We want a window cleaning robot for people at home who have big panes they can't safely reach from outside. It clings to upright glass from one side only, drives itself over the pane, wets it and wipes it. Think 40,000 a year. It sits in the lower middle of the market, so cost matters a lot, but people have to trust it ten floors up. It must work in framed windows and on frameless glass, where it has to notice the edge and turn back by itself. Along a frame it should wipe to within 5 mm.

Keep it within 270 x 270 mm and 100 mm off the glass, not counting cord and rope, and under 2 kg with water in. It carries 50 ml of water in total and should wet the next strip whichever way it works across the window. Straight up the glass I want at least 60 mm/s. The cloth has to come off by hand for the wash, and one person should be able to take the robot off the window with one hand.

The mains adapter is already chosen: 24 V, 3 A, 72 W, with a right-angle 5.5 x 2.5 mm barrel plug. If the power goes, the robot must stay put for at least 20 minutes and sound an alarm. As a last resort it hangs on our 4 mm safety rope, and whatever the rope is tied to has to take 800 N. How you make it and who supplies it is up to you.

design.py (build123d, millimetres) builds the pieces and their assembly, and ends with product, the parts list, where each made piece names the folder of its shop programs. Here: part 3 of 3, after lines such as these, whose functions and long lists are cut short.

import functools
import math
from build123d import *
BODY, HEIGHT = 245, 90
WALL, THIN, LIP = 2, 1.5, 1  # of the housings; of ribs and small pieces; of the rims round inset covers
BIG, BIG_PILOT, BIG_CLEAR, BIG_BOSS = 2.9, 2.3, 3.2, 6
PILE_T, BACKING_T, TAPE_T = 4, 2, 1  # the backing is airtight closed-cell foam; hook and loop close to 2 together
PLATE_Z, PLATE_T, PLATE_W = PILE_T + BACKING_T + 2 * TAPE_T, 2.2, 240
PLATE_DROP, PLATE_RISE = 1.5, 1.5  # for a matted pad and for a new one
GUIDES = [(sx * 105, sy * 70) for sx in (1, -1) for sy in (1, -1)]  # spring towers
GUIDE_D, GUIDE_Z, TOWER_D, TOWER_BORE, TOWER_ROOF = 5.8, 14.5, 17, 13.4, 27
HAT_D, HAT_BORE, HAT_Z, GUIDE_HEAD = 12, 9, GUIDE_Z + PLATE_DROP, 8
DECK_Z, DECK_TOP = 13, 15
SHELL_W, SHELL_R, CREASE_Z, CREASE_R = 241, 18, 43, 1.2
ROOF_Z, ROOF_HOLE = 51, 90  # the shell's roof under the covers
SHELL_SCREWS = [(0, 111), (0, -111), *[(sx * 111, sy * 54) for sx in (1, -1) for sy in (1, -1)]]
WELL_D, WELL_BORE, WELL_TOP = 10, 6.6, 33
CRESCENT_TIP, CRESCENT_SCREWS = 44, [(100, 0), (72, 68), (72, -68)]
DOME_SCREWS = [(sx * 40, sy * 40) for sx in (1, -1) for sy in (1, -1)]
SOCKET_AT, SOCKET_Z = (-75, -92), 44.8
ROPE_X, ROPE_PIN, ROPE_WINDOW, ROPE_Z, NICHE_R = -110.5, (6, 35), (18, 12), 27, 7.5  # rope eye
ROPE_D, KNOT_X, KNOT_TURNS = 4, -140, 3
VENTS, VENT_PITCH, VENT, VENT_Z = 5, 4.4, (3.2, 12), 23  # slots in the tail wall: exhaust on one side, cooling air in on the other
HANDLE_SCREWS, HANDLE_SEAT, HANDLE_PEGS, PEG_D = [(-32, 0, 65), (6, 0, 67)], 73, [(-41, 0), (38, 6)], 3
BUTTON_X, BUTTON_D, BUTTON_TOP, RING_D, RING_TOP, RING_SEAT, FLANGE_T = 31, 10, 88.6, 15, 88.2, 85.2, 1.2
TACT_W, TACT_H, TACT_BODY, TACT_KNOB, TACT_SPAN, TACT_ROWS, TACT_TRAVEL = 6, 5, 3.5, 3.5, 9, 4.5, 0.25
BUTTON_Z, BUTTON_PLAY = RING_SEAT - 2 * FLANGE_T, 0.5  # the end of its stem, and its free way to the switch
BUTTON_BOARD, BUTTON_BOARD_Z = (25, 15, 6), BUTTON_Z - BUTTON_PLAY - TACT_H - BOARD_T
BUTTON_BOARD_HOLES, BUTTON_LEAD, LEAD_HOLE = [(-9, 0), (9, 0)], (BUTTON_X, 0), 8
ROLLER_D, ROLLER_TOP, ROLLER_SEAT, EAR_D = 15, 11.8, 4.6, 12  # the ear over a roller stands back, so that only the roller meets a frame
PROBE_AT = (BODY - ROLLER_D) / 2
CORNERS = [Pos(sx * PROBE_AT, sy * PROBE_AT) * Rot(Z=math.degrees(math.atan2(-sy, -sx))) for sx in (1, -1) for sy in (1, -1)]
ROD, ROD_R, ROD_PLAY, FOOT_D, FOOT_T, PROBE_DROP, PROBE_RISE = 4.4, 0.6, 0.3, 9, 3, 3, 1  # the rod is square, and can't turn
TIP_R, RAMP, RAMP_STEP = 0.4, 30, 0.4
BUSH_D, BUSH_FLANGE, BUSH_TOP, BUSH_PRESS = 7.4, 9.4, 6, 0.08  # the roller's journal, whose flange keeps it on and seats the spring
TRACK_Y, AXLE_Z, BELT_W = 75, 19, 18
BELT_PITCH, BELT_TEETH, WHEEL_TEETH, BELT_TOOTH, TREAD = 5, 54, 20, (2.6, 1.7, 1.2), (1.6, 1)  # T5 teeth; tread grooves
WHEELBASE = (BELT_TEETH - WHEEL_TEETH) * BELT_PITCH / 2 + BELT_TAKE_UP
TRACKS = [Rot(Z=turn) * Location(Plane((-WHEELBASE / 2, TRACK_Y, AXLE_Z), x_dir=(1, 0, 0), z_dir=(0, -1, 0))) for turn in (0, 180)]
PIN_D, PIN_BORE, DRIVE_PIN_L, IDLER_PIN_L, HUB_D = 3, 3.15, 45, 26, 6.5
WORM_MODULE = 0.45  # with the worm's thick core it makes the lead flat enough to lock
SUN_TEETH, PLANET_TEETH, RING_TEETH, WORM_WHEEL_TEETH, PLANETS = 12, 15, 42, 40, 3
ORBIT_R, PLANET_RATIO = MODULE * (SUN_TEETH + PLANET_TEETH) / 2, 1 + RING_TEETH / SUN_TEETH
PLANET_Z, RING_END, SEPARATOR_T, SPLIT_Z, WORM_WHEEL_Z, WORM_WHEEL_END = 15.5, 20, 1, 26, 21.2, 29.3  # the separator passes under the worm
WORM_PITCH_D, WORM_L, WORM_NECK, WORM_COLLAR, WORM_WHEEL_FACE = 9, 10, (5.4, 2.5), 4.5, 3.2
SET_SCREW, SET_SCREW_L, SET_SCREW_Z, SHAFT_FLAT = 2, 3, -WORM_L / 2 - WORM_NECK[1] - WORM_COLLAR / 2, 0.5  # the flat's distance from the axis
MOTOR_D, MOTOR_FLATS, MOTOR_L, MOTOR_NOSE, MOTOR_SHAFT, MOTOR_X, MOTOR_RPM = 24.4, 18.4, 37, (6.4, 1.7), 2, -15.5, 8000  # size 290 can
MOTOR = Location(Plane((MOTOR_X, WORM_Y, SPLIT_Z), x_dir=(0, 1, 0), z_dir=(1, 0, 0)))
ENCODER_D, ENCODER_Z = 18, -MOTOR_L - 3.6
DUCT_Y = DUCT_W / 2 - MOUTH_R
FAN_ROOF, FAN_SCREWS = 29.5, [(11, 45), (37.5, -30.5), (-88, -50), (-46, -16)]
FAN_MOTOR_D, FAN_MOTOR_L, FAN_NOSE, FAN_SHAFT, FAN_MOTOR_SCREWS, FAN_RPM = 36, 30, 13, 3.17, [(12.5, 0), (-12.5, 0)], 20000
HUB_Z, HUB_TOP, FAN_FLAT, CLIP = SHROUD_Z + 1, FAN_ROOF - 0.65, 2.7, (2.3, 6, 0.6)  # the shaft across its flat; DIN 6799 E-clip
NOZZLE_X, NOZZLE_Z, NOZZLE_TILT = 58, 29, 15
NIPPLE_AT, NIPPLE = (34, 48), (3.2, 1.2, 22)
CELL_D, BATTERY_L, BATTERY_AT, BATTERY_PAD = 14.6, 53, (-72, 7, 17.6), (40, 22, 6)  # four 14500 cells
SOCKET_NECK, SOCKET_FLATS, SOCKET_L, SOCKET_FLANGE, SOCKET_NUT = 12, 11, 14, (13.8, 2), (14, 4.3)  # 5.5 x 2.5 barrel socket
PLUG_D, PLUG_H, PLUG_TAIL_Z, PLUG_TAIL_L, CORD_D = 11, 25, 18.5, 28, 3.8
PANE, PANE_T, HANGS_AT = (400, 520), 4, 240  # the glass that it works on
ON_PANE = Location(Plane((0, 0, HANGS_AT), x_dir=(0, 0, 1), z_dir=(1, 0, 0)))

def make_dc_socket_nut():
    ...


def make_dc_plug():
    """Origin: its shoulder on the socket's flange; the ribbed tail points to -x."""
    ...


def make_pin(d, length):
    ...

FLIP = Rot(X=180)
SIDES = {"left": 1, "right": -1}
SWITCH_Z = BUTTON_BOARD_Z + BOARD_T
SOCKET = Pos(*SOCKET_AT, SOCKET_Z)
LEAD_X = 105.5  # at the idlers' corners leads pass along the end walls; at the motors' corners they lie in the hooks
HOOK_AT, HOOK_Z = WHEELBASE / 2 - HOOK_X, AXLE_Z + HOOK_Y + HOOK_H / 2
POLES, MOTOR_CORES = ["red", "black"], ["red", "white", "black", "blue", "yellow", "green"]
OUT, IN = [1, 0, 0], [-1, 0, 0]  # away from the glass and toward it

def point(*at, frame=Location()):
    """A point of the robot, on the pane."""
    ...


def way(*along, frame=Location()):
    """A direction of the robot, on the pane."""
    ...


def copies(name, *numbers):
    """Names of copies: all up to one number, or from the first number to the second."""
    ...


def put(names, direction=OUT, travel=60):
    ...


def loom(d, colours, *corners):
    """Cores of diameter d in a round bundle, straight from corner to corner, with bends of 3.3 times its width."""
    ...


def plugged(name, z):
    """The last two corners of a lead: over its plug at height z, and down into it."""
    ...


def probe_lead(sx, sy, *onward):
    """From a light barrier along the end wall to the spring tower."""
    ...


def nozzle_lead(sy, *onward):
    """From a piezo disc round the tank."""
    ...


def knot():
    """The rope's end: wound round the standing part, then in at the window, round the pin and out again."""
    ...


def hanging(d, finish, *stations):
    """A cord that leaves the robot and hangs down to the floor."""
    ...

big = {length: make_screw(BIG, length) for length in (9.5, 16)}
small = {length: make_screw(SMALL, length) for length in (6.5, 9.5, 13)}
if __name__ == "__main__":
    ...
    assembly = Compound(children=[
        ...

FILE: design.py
        ON_PANE * SOCKET * Pos(Z=-WALL) * make_dc_socket_nut(),  # DC socket nut-1
        ON_PANE * SOCKET * Pos(Z=SOCKET_FLANGE[1]) * make_dc_plug(),  # DC plug-1
        ON_PANE * Pos(ROPE_X, 0, DECK_TOP) * make_pin(*ROPE_PIN),  # Rope pin-1
        *[ON_PANE * Pos(*at, WELL_TOP - WALL) * FLIP * big[9.5] for at in SHELL_SCREWS],  # Shell screw
        *[ON_PANE * Pos(*at, ROOF_Z) * FLIP * big[9.5] for at in DOME_SCREWS],  # Dome screw
        *[ON_PANE * Rot(Z=turn) * Pos(*at, ROOF_Z) * FLIP * small[6.5] for turn in (0, 180) for at in CRESCENT_SCREWS],  # Crescent screw
        *[ON_PANE * Pos(*at) * FLIP * big[16] for at in HANDLE_SCREWS],  # Handle screw
    ])

    made = {
        "Chassis": ("ABS", "#2b2b2d plastic"), "Shell": ("ABS", "#1c1d20 plastic"), "Crescent cover": ("ABS", "#f2f2f2 plastic"),
        "Dome": ("ABS", "#08080a paint"), "Handle": ("ABS", "#161618 plastic"), "Handle cap": ("ABS", "#2c2d30 plastic"),
        "Light ring": ("PC", "#7fb4ff plastic"), "Button": ("ABS", "#2c2d30 plastic"), "Filler plug": ("silicone", "black rubber"),
        "Pad pile": ("fabric", "#10b4d8 fabric"), "Pad backing": ("foam", "#cfe9f2 foam"), "Probe bush": ("acetal (POM)", "black plastic"),
        "Pad plate": ("ABS", "#333335 plastic"), "Plate seal": ("silicone", "dark grey rubber"), "Plate spring": ("stainless steel 304", "stainless steel"),
        "Probe plunger": ("acetal (POM)", "black plastic"), "Probe flag": ("acetal (POM)", "black plastic"), "Corner roller": ("PA6", "#1c1d20 plastic"),
        "Probe spring": ("stainless steel 304", "stainless steel"), "Probe post": ("ABS", "#1c1d20 plastic"),
        "Track housing": ("acetal (POM)", "dark grey plastic"), "Track cover": ("acetal (POM)", "dark grey plastic"), "Gear cover": ("ABS", "grey plastic"),
        "Worm": ("brass C360", "brass"), "Worm wheel": ("acetal (POM)", "white plastic"), "Separator": ("PA6", "white plastic"),
        "Planet": ("PA6", "#e8dfc0 plastic"), "Planet carrier": ("acetal (POM)", "white plastic"), "Drive wheel": ("acetal (POM)", "white plastic"),
        "Idler": ("acetal (POM)", "white plastic"), "Wheel cover": ("acetal (POM)", "white plastic"), "Track belt": ("silicone", "dark grey rubber"),
        "Track gasket": ("foam", "black foam"), "Fan housing": ("PC-ABS", "black plastic"), "Fan gasket": ("foam", "black foam"),
        "Impeller": ("PA6-GF30", "light grey plastic"), "Impeller shroud": ("PA6-GF30", "light grey plastic"),
        "Left tank": ("ABS", "white plastic"), "Right tank": ("ABS", "white plastic"), "Left tank lid": ("ABS", "white plastic"),
        "Right tank lid": ("ABS", "white plastic"), "Left nozzle cap": ("ABS", "black plastic"), "Right nozzle cap": ("ABS", "black plastic"),
        "Nozzle seal": ("silicone", "white rubber"), "Main board": ("FR4", "green plastic"), "Button board": ("FR4", "green plastic"),
        "Battery pad": ("foam", "black foam"), "Button spring": ("stainless steel 304", "stainless steel"), "Wick": ("felt", "white felt"),
        "Duct gasket": ("foam", "black foam"), "Filler gasket": ("foam", "black foam"),
    }
    pieces = {name: {"folder": name.lower().replace(" ", "_"), "material": material, "finish": finish} for name, (material, finish) in made.items()}
    for size, names in (("2.9x9.5", ["Track cover", "Track", "Fan", "Tank", "Shell", "Dome"]), ("2.9x16", ["Handle"]), ("2.2x13", ["Post"]),
                        ("2.2x9.5", ["Gear cover"]), ("2.2x6.5", ["Flag", "Nozzle", "Main board", "Button board", "Crescent"])):
        pieces |= {f"{name} screw": {"bought": f"TAPPING {size}"} for name in names}
    drive_motor = f"brushed DC motor 290, 24 V 5 W, {MOTOR_RPM} rpm, 6 mN m, front ball bearing, shaft with flat, with two-channel Hall encoder"
    fan_motor = (f"vented brushless DC motor 36 x 30, 24 V 50 W, {FAN_RPM} rpm, two ball bearings, shaft with flat and groove, "
                 "with speed-regulating driver for 11 to 26 V and speed signal, wound for full speed from 14.4 V")
    tact_switch, dc_socket = "tactile switch 6 x 6 x 5, surface mount, 1.6 N", "panel power socket for a 5.5 x 2.5 barrel plug, M12 neck, 24 V 5 A"
    fastener = f"low-profile hook-and-loop fastener, {2 * TAPE_T} mm closed, die-cut frame 235 x 235, hook side self-adhesive"
    thread = lambda male, d, pitch, start, end: {"male": male, "d": d, "pitch": pitch, "from": start, "to": end}
    pieces["Worm"]["threads"] = [thread(False, SET_SCREW, 0.4, [WORM_PITCH_D / 2 + WORM_MODULE, 0, SET_SCREW_Z], [MOTOR_SHAFT / 2, 0, SET_SCREW_Z])]
    pieces |= {
        "Window pane": {"bought": "window pane 400 x 520 x 4", "material": "glass", "finish": "clear", "prop": True},
        "Guide screw": {"bought": "washer-head screw for plastics 2.9 x 9.5", "material": "steel", "finish": "zinc steel",
                        "threads": [thread(True, BIG, -1.3, [0, 0, 0], [0, 0, -9.5])]},
        "Hook tape": {"bought": fastener, "material": "fabric", "finish": "black fabric", "grams": 8},
        "Loop tape": {"bought": fastener, "material": "fabric", "finish": "white fabric", "grams": 6},
        "Pad binding": {"bought": "knitted binding tape 12 mm", "material": "fabric", "finish": "#cfe9f2 fabric", "grams": 2},
        "Timing belt": {"bought": f"timing belt T5, {BELT_W} wide, endless, {BELT_TEETH * BELT_PITCH} long, {BELT_TEETH} teeth, with glass cords",
                        "material": "rubber CR", "finish": "black rubber", "grams": 10},
        "Fan motor screw": {"bought": "ISO7045 M3x6"},  # with a patch of thread lock
        "Worm screw": {"bought": f"ISO4026 M{SET_SCREW}x{SET_SCREW_L}"},  # with thread lock
        "Impeller clip": {"bought": f"DIN6799 {CLIP[0]}"},
        "Drive pin": {"bought": f"ISO2338 {PIN_D}x{DRIVE_PIN_L}"},
        "Idler pin": {"bought": f"ISO2338 {PIN_D}x{IDLER_PIN_L}"},
        "Rope pin": {"bought": "ISO2338 {}x{}".format(*ROPE_PIN)},
        "Drive motor": {"bought": drive_motor, "material": "steel", "finish": "zinc steel", "grams": 60},

        "Drive motor shaft": {"bought": drive_motor, "material": "steel", "finish": "steel", "grams": 3},
        "Encoder board": {"bought": drive_motor, "material": "FR4", "finish": "green plastic", "grams": 2},
        "Fan motor": {"bought": fan_motor, "material": "steel", "finish": "zinc steel", "grams": 147,
                      "threads": [thread(False, 3, 0.5, [*at, 0], [*at, 5]) for at in FAN_MOTOR_SCREWS]},
        "Fan motor shaft": {"bought": fan_motor, "material": "steel", "finish": "steel", "grams": 3},
        "Light barrier": {"bought": "slotted optical switch 3 mm, 3.3 V, with lead", "material": "PC", "finish": "black plastic", "grams": 1},
        "Piezo disc": {"bought": "ultrasonic mesh atomiser disc 13.8 mm, 160 kHz 1.5 W", "material": "stainless steel 316", "finish": "stainless steel", "grams": 0.6},
        "Battery": {"bought": "lithium-ion battery pack 4S 14500, 14.8 V 500 mAh, with balancing protection board and thermistor", "material": "steel",
                    "finish": "#1558c8 plastic", "grams": 84},
        "Tact switch": {"bought": tact_switch, "material": "PA6", "finish": "black plastic", "grams": 0.25},
        "Tact switch knob": {"bought": tact_switch, "material": "acetal (POM)", "finish": "grey plastic", "grams": 0.03},
        "DC socket": {"bought": dc_socket, "material": "PA6-GF30", "finish": "black plastic", "grams": 2.6,
                      "threads": [thread(True, SOCKET_NECK, 1, [0, 0, -SOCKET_L], [0, 0, 0])]},
        "DC socket nut": {"bought": "panel nut M12 x 1", "material": "brass", "finish": "nickel", "grams": 2,
                          "threads": [thread(False, SOCKET_NECK, 1, [0, 0, -SOCKET_NUT[1]], [0, 0, 0])]},
        "DC plug": {"bought": "right-angle DC plug 5.5 x 2.5 on the cord of a 24 V 3 A mains adapter", "material": "PVC", "finish": "black plastic", "grams": 8},
    }

    # Hold: 2.8 kPa in the opening, falling to nothing across the pad, acts on 41700 mm2 with 117 N. The pad takes 22 N of it (springs 7,
    #   lip 4, vacuum outside the lip 11), the probes 4 N and the tracks 91 N, which at a friction of 0.8 hold 73 N.
    # Air: lip, land and backing are tight. The damp pile (about 1e-10 m2) leaks 1.5 l/s and the motor's cooling takes 0.6 l/s; grille and
    #   slots cost 0.2 kPa of the fan's 3.4, and it draws about 27 W. The controller trims its speed by the pressure sensor.
    # Cooling: the impeller's back vanes draw air in at the tail, through the motor and into the scroll; 10 W of loss warm it by 14 K.
    # Power cut: the tracks stop and the fan goes to 15000 rpm, which its motor reaches down to 11 V. 1.6 kPa leave 45 N on the tracks:
    #   36 N of grip against 20 N, and 1.9 N m against 0.6 of peel. The robot then draws 13 W, which the battery gives for 34 minutes.
    edge = PANE[1] - HANGS_AT - PROBE_AT
    travel, at_edge, pressed = edge + FOOT_D, edge + 2 * TIP_R, -BUTTON_PLAY - TACT_TRAVEL
    bodies = {"pane": ["Window pane-1"], "robot": [],
              "pad plate": ["Pad plate-1", "Plate seal-1", "Hook tape-1", "Loop tape-1", "Pad backing-1", "Pad binding-1", "Pad pile-1"],
              "fan": ["Fan motor shaft-1", "Impeller-1", "Impeller shroud-1", "Impeller clip-1"], "button": ["Button-1"], "key": ["Tact switch knob-1"]}
    hinge = lambda name, on, at, axis: {"name": name, "type": "hinge", "on": on, "moves": name, "at": at, "axis": axis}
    slide = lambda name, at, low, high: {"name": name, "type": "slide", "on": "robot", "moves": name, "at": at, "axis": OUT, "range": [low, high]}
    # The robot goes anywhere on the glass, held by suction and steered by its tracks
    joints = [{"name": "travel", "type": "turn-slide", "on": "pane", "moves": "robot", "at": point(0, 0, 0), "axis": way(1, 0, 0), "about": OUT,
               "range": {"slide": [-60, travel], "turn": [-180, 180]}, "lifts_off": True},
              hinge("fan", "robot", point(0, 0, FAN_ROOF), IN), slide("pad plate", point(0, 0, PLATE_Z), -PLATE_DROP, PLATE_RISE),
              slide("button", point(BUTTON_X, 0, RING_SEAT), pressed, 0), slide("key", point(BUTTON_X, 0, SWITCH_Z + TACT_BODY), -TACT_TRAVEL, 0)]
    followers = [{"joint": "key", "between": ["Tact switch knob-1", "Button-1"], "toward": 1}]
    stops = [{"joint": "pad plate", "at": -PLATE_DROP, "between": ["Pad plate-1", "Guide screw-1"]},
             {"joint": "pad plate", "at": PLATE_RISE, "between": ["Pad plate-1", "Chassis-1"]},
             {"joint": "button", "at": 0, "between": ["Button-1", "Light ring-1"]}]
    springs = [{"copy": f"Plate spring-{k}", "from": ["pad plate", point(*at, HAT_Z + THIN)], "to": ["robot", point(*at, TOWER_ROOF)]} for k, at in enumerate(GUIDES, 1)]
    springs.append({"copy": "Button spring-1", "from": ["robot", point(BUTTON_X, 0, SWITCH_Z + TACT_BODY)], "to": ["button", point(BUTTON_X, 0, BUTTON_TOP - THIN)]})
    joins = [["Pad pile-1", "Pad backing-1", "sew"], ["Pad backing-1", "Loop tape-1", "sew"], ["Fan gasket-1", "Chassis-1", "glue"],
             ["Hook tape-1", "Pad plate-1", "glue"], ["Plate seal-1", "Pad plate-1", "press"], ["Light ring-1", "Handle cap-1", "glue"],
             ["Impeller-1", "Impeller shroud-1", "weld"], ["Impeller-1", "Fan motor shaft-1", "press"], ["Tact switch-1", "Button board-1", "solder"],
             ["Battery pad-1", "Battery-1", "glue"], ["Pad binding-1", "Pad backing-1", "sew"], ["Duct gasket-1", "Shell-1", "glue"],
             ["DC plug-1", "DC socket-1", "press"]]  # the socket's contact springs hold the plug, and a hand pulls it out
    couples, drives, groups = [], [{"joint": "fan", "by": ["Fan motor-1", "Fan motor shaft-1"], "rated": 0.019, "peak": 0.035, "speed": 6 * FAN_RPM}], []

    probes = []
    for k, corner in enumerate(CORNERS, 1):
        probe, rolls = f"probe {k}", f"roller {k}"
        bodies |= {probe: [f"Probe plunger-{k}", f"Probe bush-{k}", f"Probe flag-{k}", f"Flag screw-{k}"], rolls: [f"Corner roller-{k}"]}
        past_edge = {"travel.slide": travel, "travel.turn": 0 if corner.position.X > 0 else 180}  # it drops only where the glass ends
        joints += [slide(probe, point(0, 0, DECK_Z, frame=corner), -PROBE_DROP, PROBE_RISE) | {"after": past_edge},
                   hinge(rolls, probe, point(0, 0, ROLLER_SEAT, frame=corner), OUT)]
        stops += [{"joint": probe, "at": -PROBE_DROP, "between": [f"Probe flag-{k}", "Chassis-1"]},
                  {"joint": probe, "at": PROBE_RISE, "between": [f"Flag screw-{k}", f"Probe post-{k}"]}]
        springs.append({"copy": f"Probe spring-{k}", "from": [probe, point(0, 0, BUSH_TOP, frame=corner)], "to": ["robot", point(0, 0, DECK_Z, frame=corner)]})
        joins.append([f"Probe bush-{k}", f"Probe plunger-{k}", "press"])
        groups.append({"group": probe, "steps": [{"put": [f"Probe plunger-{k}"]}, put(f"Corner roller-{k}"), put(f"Probe bush-{k}"), put(f"Probe spring-{k}")]})
        probes += [put(f"@{probe}", IN), put(f"Probe flag-{k}"), put(f"Flag screw-{k}")]  # each is held up until its flag is on

    for k, (side, frame) in enumerate(zip(SIDES, TRACKS), 1):
        track, idle, sun, rotor, name = f"{side} track", f"{side} idler", f"{side} sun", f"{side} rotor", side.title()
        planets, covers = copies("Planet", PLANETS * (k - 1) + 1, PLANETS * k), copies("Wheel cover", 2 * k - 1, 2 * k)
        axle, inboard, outboard, spray = way(0, 1, 0), way(0, 0, 1, frame=frame), way(0, 0, -1, frame=frame), way(0, SIDES[side], 0)
        bodies |= {track: [f"Planet carrier-{k}", f"Drive wheel-{k}", covers[0]], idle: [f"Idler-{k}", covers[1]], sun: [f"Worm wheel-{k}"],
                   rotor: [f"Drive motor shaft-{k}", f"Worm-{k}", f"Worm screw-{k}"]}
        joints += [hinge(track, "robot", point(0, 0, 0, frame=frame), axle), hinge(idle, "robot", point(WHEELBASE, 0, 0, frame=frame), axle),
                   hinge(sun, "robot", point(0, 0, SPLIT_Z, frame=frame), axle), hinge(rotor, "robot", point(0, 0, 0, frame=frame * MOTOR), way(-1, 0, 0))]
        for n, copy in enumerate(planets):
            body = f"{side} planet {n + 1}"
            bodies[body] = [copy]
            joints.append(hinge(body, track, point(ORBIT_R, 0, PLANET_Z, frame=frame * Rot(Z=n * 360 / PLANETS)), axle))
            couples.append({"follows": body, "drive": track, "ratio": -RING_TEETH / PLANET_TEETH, "between": [copy, f"Track housing-{k}"], "planet": True})
        couples += [{"follows": sun, "drive": track, "ratio": PLANET_RATIO, "between": [f"Worm wheel-{k}", planets[0]], "planet": True},
                    {"follows": rotor, "drive": sun, "ratio": WORM_WHEEL_TEETH, "between": [f"Worm-{k}", f"Worm wheel-{k}"]},
                    {"follows": idle, "drive": track, "between": [f"Drive wheel-{k}", f"Idler-{k}"], "belt": f"Timing belt-{k}"}]
        # Worm, planets and pins are packed with 1 g of lithium grease for plastics before the gear cover goes on: at a friction of 0.08
        # the worm passes 37 % and the whole train 32 %. 6 mN m through 180 : 1 then gives the rating, and the bridge's 0.59 A the peak.
        drives.append({"joint": track, "by": [f"Drive motor-{k}", f"Drive motor shaft-{k}"], "rated": 0.35, "peak": 0.72,
                       "speed": round(6 * MOTOR_RPM / (WORM_WHEEL_TEETH * PLANET_RATIO))})
        joins += [[f"Track gasket-{k}", "Chassis-1", "glue"], [f"{name} tank-1", f"{name} tank lid-1", "weld"],
                  [f"Track belt-{k}", f"Timing belt-{k}", "overmould"], [f"Filler gasket-{k}", f"{name} tank lid-1", "glue"],
                  [f"Filler plug-{k}", f"{name} tank lid-1", "press"]]  # a bung with a bead, pulled out to fill the tank
        groups += [
            {"group": f"{side} motor", "steps": [{"put": [f"Drive motor-{k}", f"Drive motor shaft-{k}", f"Encoder board-{k}"]}, put(f"Worm-{k}", way(1, 0, 0, frame=frame)),
                                                 put(f"Worm screw-{k}")]},
            {"group": f"{side} belt", "steps": [{"put": [f"Timing belt-{k}"]}, put(f"Track belt-{k}", outboard)]},
            {"group": track, "steps": [
                {"put": [f"Track housing-{k}"]}, put(f"Planet carrier-{k}", inboard), put(planets, inboard), put(f"Separator-{k}", inboard),
                put(f"Worm wheel-{k}", inboard), put(f"@{side} motor", inboard), put(f"Gear cover-{k}", inboard),
                put(copies("Gear cover screw", 3 * k - 2, 3 * k), inboard), put([f"Drive pin-{k}", f"Idler pin-{k}"], outboard),
                put([f"Drive wheel-{k}", f"Idler-{k}"], outboard), put(f"@{side} belt", outboard), put(covers, outboard),
                put(f"Track cover-{k}", outboard), put(copies("Track cover screw", 4 * k - 3, 4 * k), outboard)]},
            {"group": f"{side} tank", "steps": [
                {"put": [f"{name} tank-1"]}, {"put": [f"Wick-{k}"], "in_place": "threaded"}, put(f"{name} tank lid-1"), put(f"Filler gasket-{k}"),
                put(f"Nozzle seal-{2 * k - 1}", spray), put(f"Piezo disc-{k}", spray), put(f"Nozzle seal-{2 * k}", spray), put(f"{name} nozzle cap-1", spray),
                put(copies("Nozzle screw", 2 * k - 1, 2 * k), spray)]}]

    groups += [
        {"group": "impeller", "steps": [{"put": ["Impeller-1"]}, put("Impeller shroud-1", IN)]},
        {"group": "fan", "steps": [{"put": ["Fan motor-1", "Fan motor shaft-1"]}, put("Fan housing-1", IN), put(copies("Fan motor screw", 2), IN), put("@impeller", IN),
                                   {"put": ["Impeller clip-1"], "path": [[CLIP[1] * v for v in way(-1, 0, 0)], [20 * v for v in IN]]}]},
        {"group": "switch", "steps": [{"put": ["Tact switch-1", "Tact switch knob-1"]}, put("Button board-1", IN)]},
        {"group": "cap", "steps": [{"put": ["Handle cap-1"]}, put("Light ring-1", IN)]},
        {"group": "handle", "steps": [{"put": ["Dome-1"]}, put("Handle-1"), put("@switch"), put(copies("Button board screw", 2)), put("Button spring-1"),
                                      put("Button-1"), put("@cap"), put(copies("Handle screw", 2), IN)]},
        {"group": "top", "steps": [{"put": ["Shell-1"]}, put(copies("Crescent cover", 2)), put(copies("Crescent screw", 6), IN), put("@handle"),
                                   put(copies("Dome screw", 4), IN), put("DC socket-1"), put("DC socket nut-1", IN), put("Duct gasket-1", IN)]},
        {"group": "plate", "steps": [{"put": ["Pad plate-1"]}, put("Plate seal-1")]},
        {"group": "pad", "steps": [{"put": ["Pad backing-1"]}, put("Pad pile-1", IN), put("Pad binding-1"), put(["Loop tape-1", "Hook tape-1"])]}]
    order = groups + [
        {"put": ["Chassis-1"]}, put(copies("Track gasket", 2)), put("@left track"), put("@right track"), put(copies("Track screw", 8)),
        put("Fan gasket-1"), put("@fan"), put(copies("Fan screw", 4)), *probes,
        put(copies("Light barrier", 4)), put(copies("Probe post", 4)), put(copies("Post screw", 4)),
        put("@left tank"), put("@right tank"), put(copies("Tank screw", 4)), put("Main board-1"), put(copies("Main board screw", 4)),
        put("Battery-1"), put("Battery pad-1"), put("Rope pin-1"), put("@top", OUT, 90), put(copies("Shell screw", 6), IN),
        put(copies("Plate spring", 4), IN), put("@plate", IN), put(copies("Guide screw", 4), IN), put("@pad", IN),
        put(copies("Filler plug", 2)), put("DC plug-1"), put("Window pane-1", IN)]
    elsewhere = {copy for body in bodies.values() for copy in body}
    bodies["robot"] = [copy for step in order for part in step.get("steps", [step]) for copy in part["put"] if copy[0] != "@" and copy not in elsewhere]

    # Rails: the mains adapter gives 24 V 3 A through plug, socket and supply lead to J1, the fuse and a shunt that measures the total.
    #   VIN 24 V: both track bridges (0.3 A each as rated, 0.59 A at their limit), which stop when the mains fails, and the charge
    #   controller U4 (0.12 A up to 16.7 V), which by itself stops when the pack is full, hot or cold.
    #   VFAN 24 V from VIN, or 14.8 V from the battery, through two diodes: the 5 V converter, and the fan, whose driver holds the
    #   ordered speed on either (2.1 A at most on the mains; on the battery 0.9 A, and 1.8 A at most).
    #   The battery has its own fuse, and a transistor connects it only while the fan runs, so that it keeps its charge in store.
    #   5 V 1 A: piezo drivers, buzzer and the 3.3 V regulator. 3.3 V 0.5 A: controller with radio, sensors, encoders, barriers, lamps.
    # Leads: supply J1; battery with thermistor J2; fan (supply, speed order, speed signal) J3; track motors with encoders J4, J5, from
    #   bridges U5, U6; piezo discs J6, J7, from Q1, Q2 and step-up coils L2, L3; light barriers J8 to J11; button and lamps J12;
    #   tube to pressure sensor U8.
    # The worms lock themselves, so there are no brakes. The button halts the tracks; a long press stops the fan.
    socket_tags = (SOCKET_AT[0], SOCKET_AT[1] + 4.2, SOCKET_Z - SOCKET_L - 2.5)
    encoders = [tuple((t * MOTOR * Pos(0, ENCODER_D / 2, ENCODER_Z - 2.2)).position) for t in TRACKS]
    slack = [tuple(Vector(BUTTON_X, 0, 56).rotate(Axis.Z, -turn)) for turn in range(60, 301, 60)]  # a loop lets the top be laid beside the chassis
    battery_lead = (BATTERY_AT[0] + BATTERY_L / 2, BATTERY_AT[1] - 8, 40)
    cables = [
        *loom(1.3, POLES, socket_tags, (socket_tags[0], -76, socket_tags[2]), (socket_tags[0], -55, 37), (8, -55, 39), (36, -18, 39), *plugged("supply", 39)),
        *loom(1.2, [*POLES, "white"], battery_lead, (-34, -1, 40), (-20, -24, 39), (18, -24, 39), (34, -7.5, 39), *plugged("battery", 39)),
        *loom(1.1, [*POLES, "blue", "yellow"], (FAN_MOTOR_D / 2, 0, 44), (28, 0, 44), *plugged("fan", 42)),
        *loom(0.75, [*POLES, "white", "orange", "blue"], (*BUTTON_LEAD, BUTTON_BOARD_Z), (*BUTTON_LEAD, 56), *slack, (41, 19.5, 44), *plugged("button", 44)),
        *loom(0.85, MOTOR_CORES, encoders[0], (encoders[0][0], 28.5, encoders[0][2]), (-50, 28.5, 39), (40, 23.5, 39), (65.5, 23.5, 39), *plugged("left motor", 39)),
        *loom(0.85, MOTOR_CORES, encoders[1], (encoders[1][0], -26, encoders[1][2]), (encoders[1][0], -6, 41), (65.5, -6, 41), *plugged("right motor", 41)),
        *nozzle_lead(1, (LEAD_X, 66, 41), *plugged("left nozzle", 41)),
        *nozzle_lead(-1, (HOOK_AT - 1, -72, HOOK_Z), (HOOK_AT - 1, -42, HOOK_Z), *plugged("right nozzle", 47)),
        *probe_lead(1, 1, (LEAD_X, 66, 36), *plugged("left front probe", 36)),
        *probe_lead(1, -1, (HOOK_AT + 1, -69, HOOK_Z), (HOOK_AT + 1, -42, HOOK_Z), *plugged("right front probe", 47)),
        *probe_lead(-1, 1, (-HOOK_AT, 69, HOOK_Z), (-HOOK_AT, 28, HOOK_Z), (86, 28, 48), *plugged("left rear probe", 48)),
        *probe_lead(-1, -1, (-LEAD_X, -66, 36), (-LEAD_X, -30.5, 44), (72, -30.5, 44), *plugged("right rear probe", 44)),
        *loom(3.6, ["white"], (*NIPPLE_AT, NIPPLE[2]), (*NIPPLE_AT, 43), *plugged("pressure", 43)),  # a silicone tube that carries air, not current
        hanging(CORD_D, "black rubber", ((SOCKET_AT[0] - PLUG_TAIL_L, SOCKET_AT[1], SOCKET_Z + SOCKET_FLANGE[1] + PLUG_TAIL_Z), (-1, 0, 0)),
                ((-140, SOCKET_AT[1], 52), (-1, 0, -0.3))),
        hanging(ROPE_D, "#3a3a3a fabric", *knot()),
    ]

    wheel = lambda mm: mm * 360 / (WHEEL_TEETH * BELT_PITCH)
    pivot = wheel(math.pi / 2 * TRACK_Y)
    drive = lambda mm, probes=0: {"travel.slide": mm, "left track": wheel(mm), "right track": wheel(mm), "probe 1": probes, "probe 2": probes}
    show = [{"move": {"button": pressed}, "seconds": 0.2}, {"move": {"button": 0, "fan": 720}, "light": True, "seconds": 0.3},
            {"move": drive(at_edge) | {"fan": 7200}, "seconds": 2.3},
            {"move": drive(travel, -PROBE_DROP) | {"fan": 7920}, "seconds": 0.25},
            {"move": drive(at_edge) | {"fan": 8640}, "seconds": 0.25},
            {"move": drive(60) | {"fan": 12960}, "seconds": 1.5},
            {"move": {"travel.turn": 90, "left track": wheel(60) - pivot, "right track": wheel(60) + pivot, "fan": 17640}, "seconds": 1.6}]

    product = {
        "name": "Window cleaning robot", "yearly": 40000, "pieces": pieces, "bodies": bodies, "joins": joins, "joints": joints, "stops": stops,
        "couples": couples, "followers": followers, "springs": springs, "drives": drives, "cables": cables, "order": order, "show": show,
        "tools": [{"on": "Chassis-1", "at": point(NOZZLE_X, 0, NOZZLE_Z), "payload_kg": 0.05}],  # the water in both tanks
        "bends": [["Plate seal-1", "Chassis-1"]],
        "stands": False, "mounted": ["Window pane-1"],
        "spec": {"size": [HEIGHT, BODY, BODY], "grams": 1550, "volts": 24, "watts": 72,
                 "loads": [{"on": "Handle-1", "newtons": 120, "way": OUT},  # pulled off the glass against the suction
                           {"on": "Rope pin-1", "newtons": 800, "way": way(-1, 0, 0), "at": point(ROPE_X, 0, ROPE_Z)}],  # 2 kg falling the rope's length
                 "flows": [{"of": "air", "bar": 0.028, "in": point(0, 0, DECK_Z + 0.5), "out": point(1 - SHELL_W / 2, DUCT_Y, VENT_Z), "bore": VENT[0] - 0.6}]},
    }
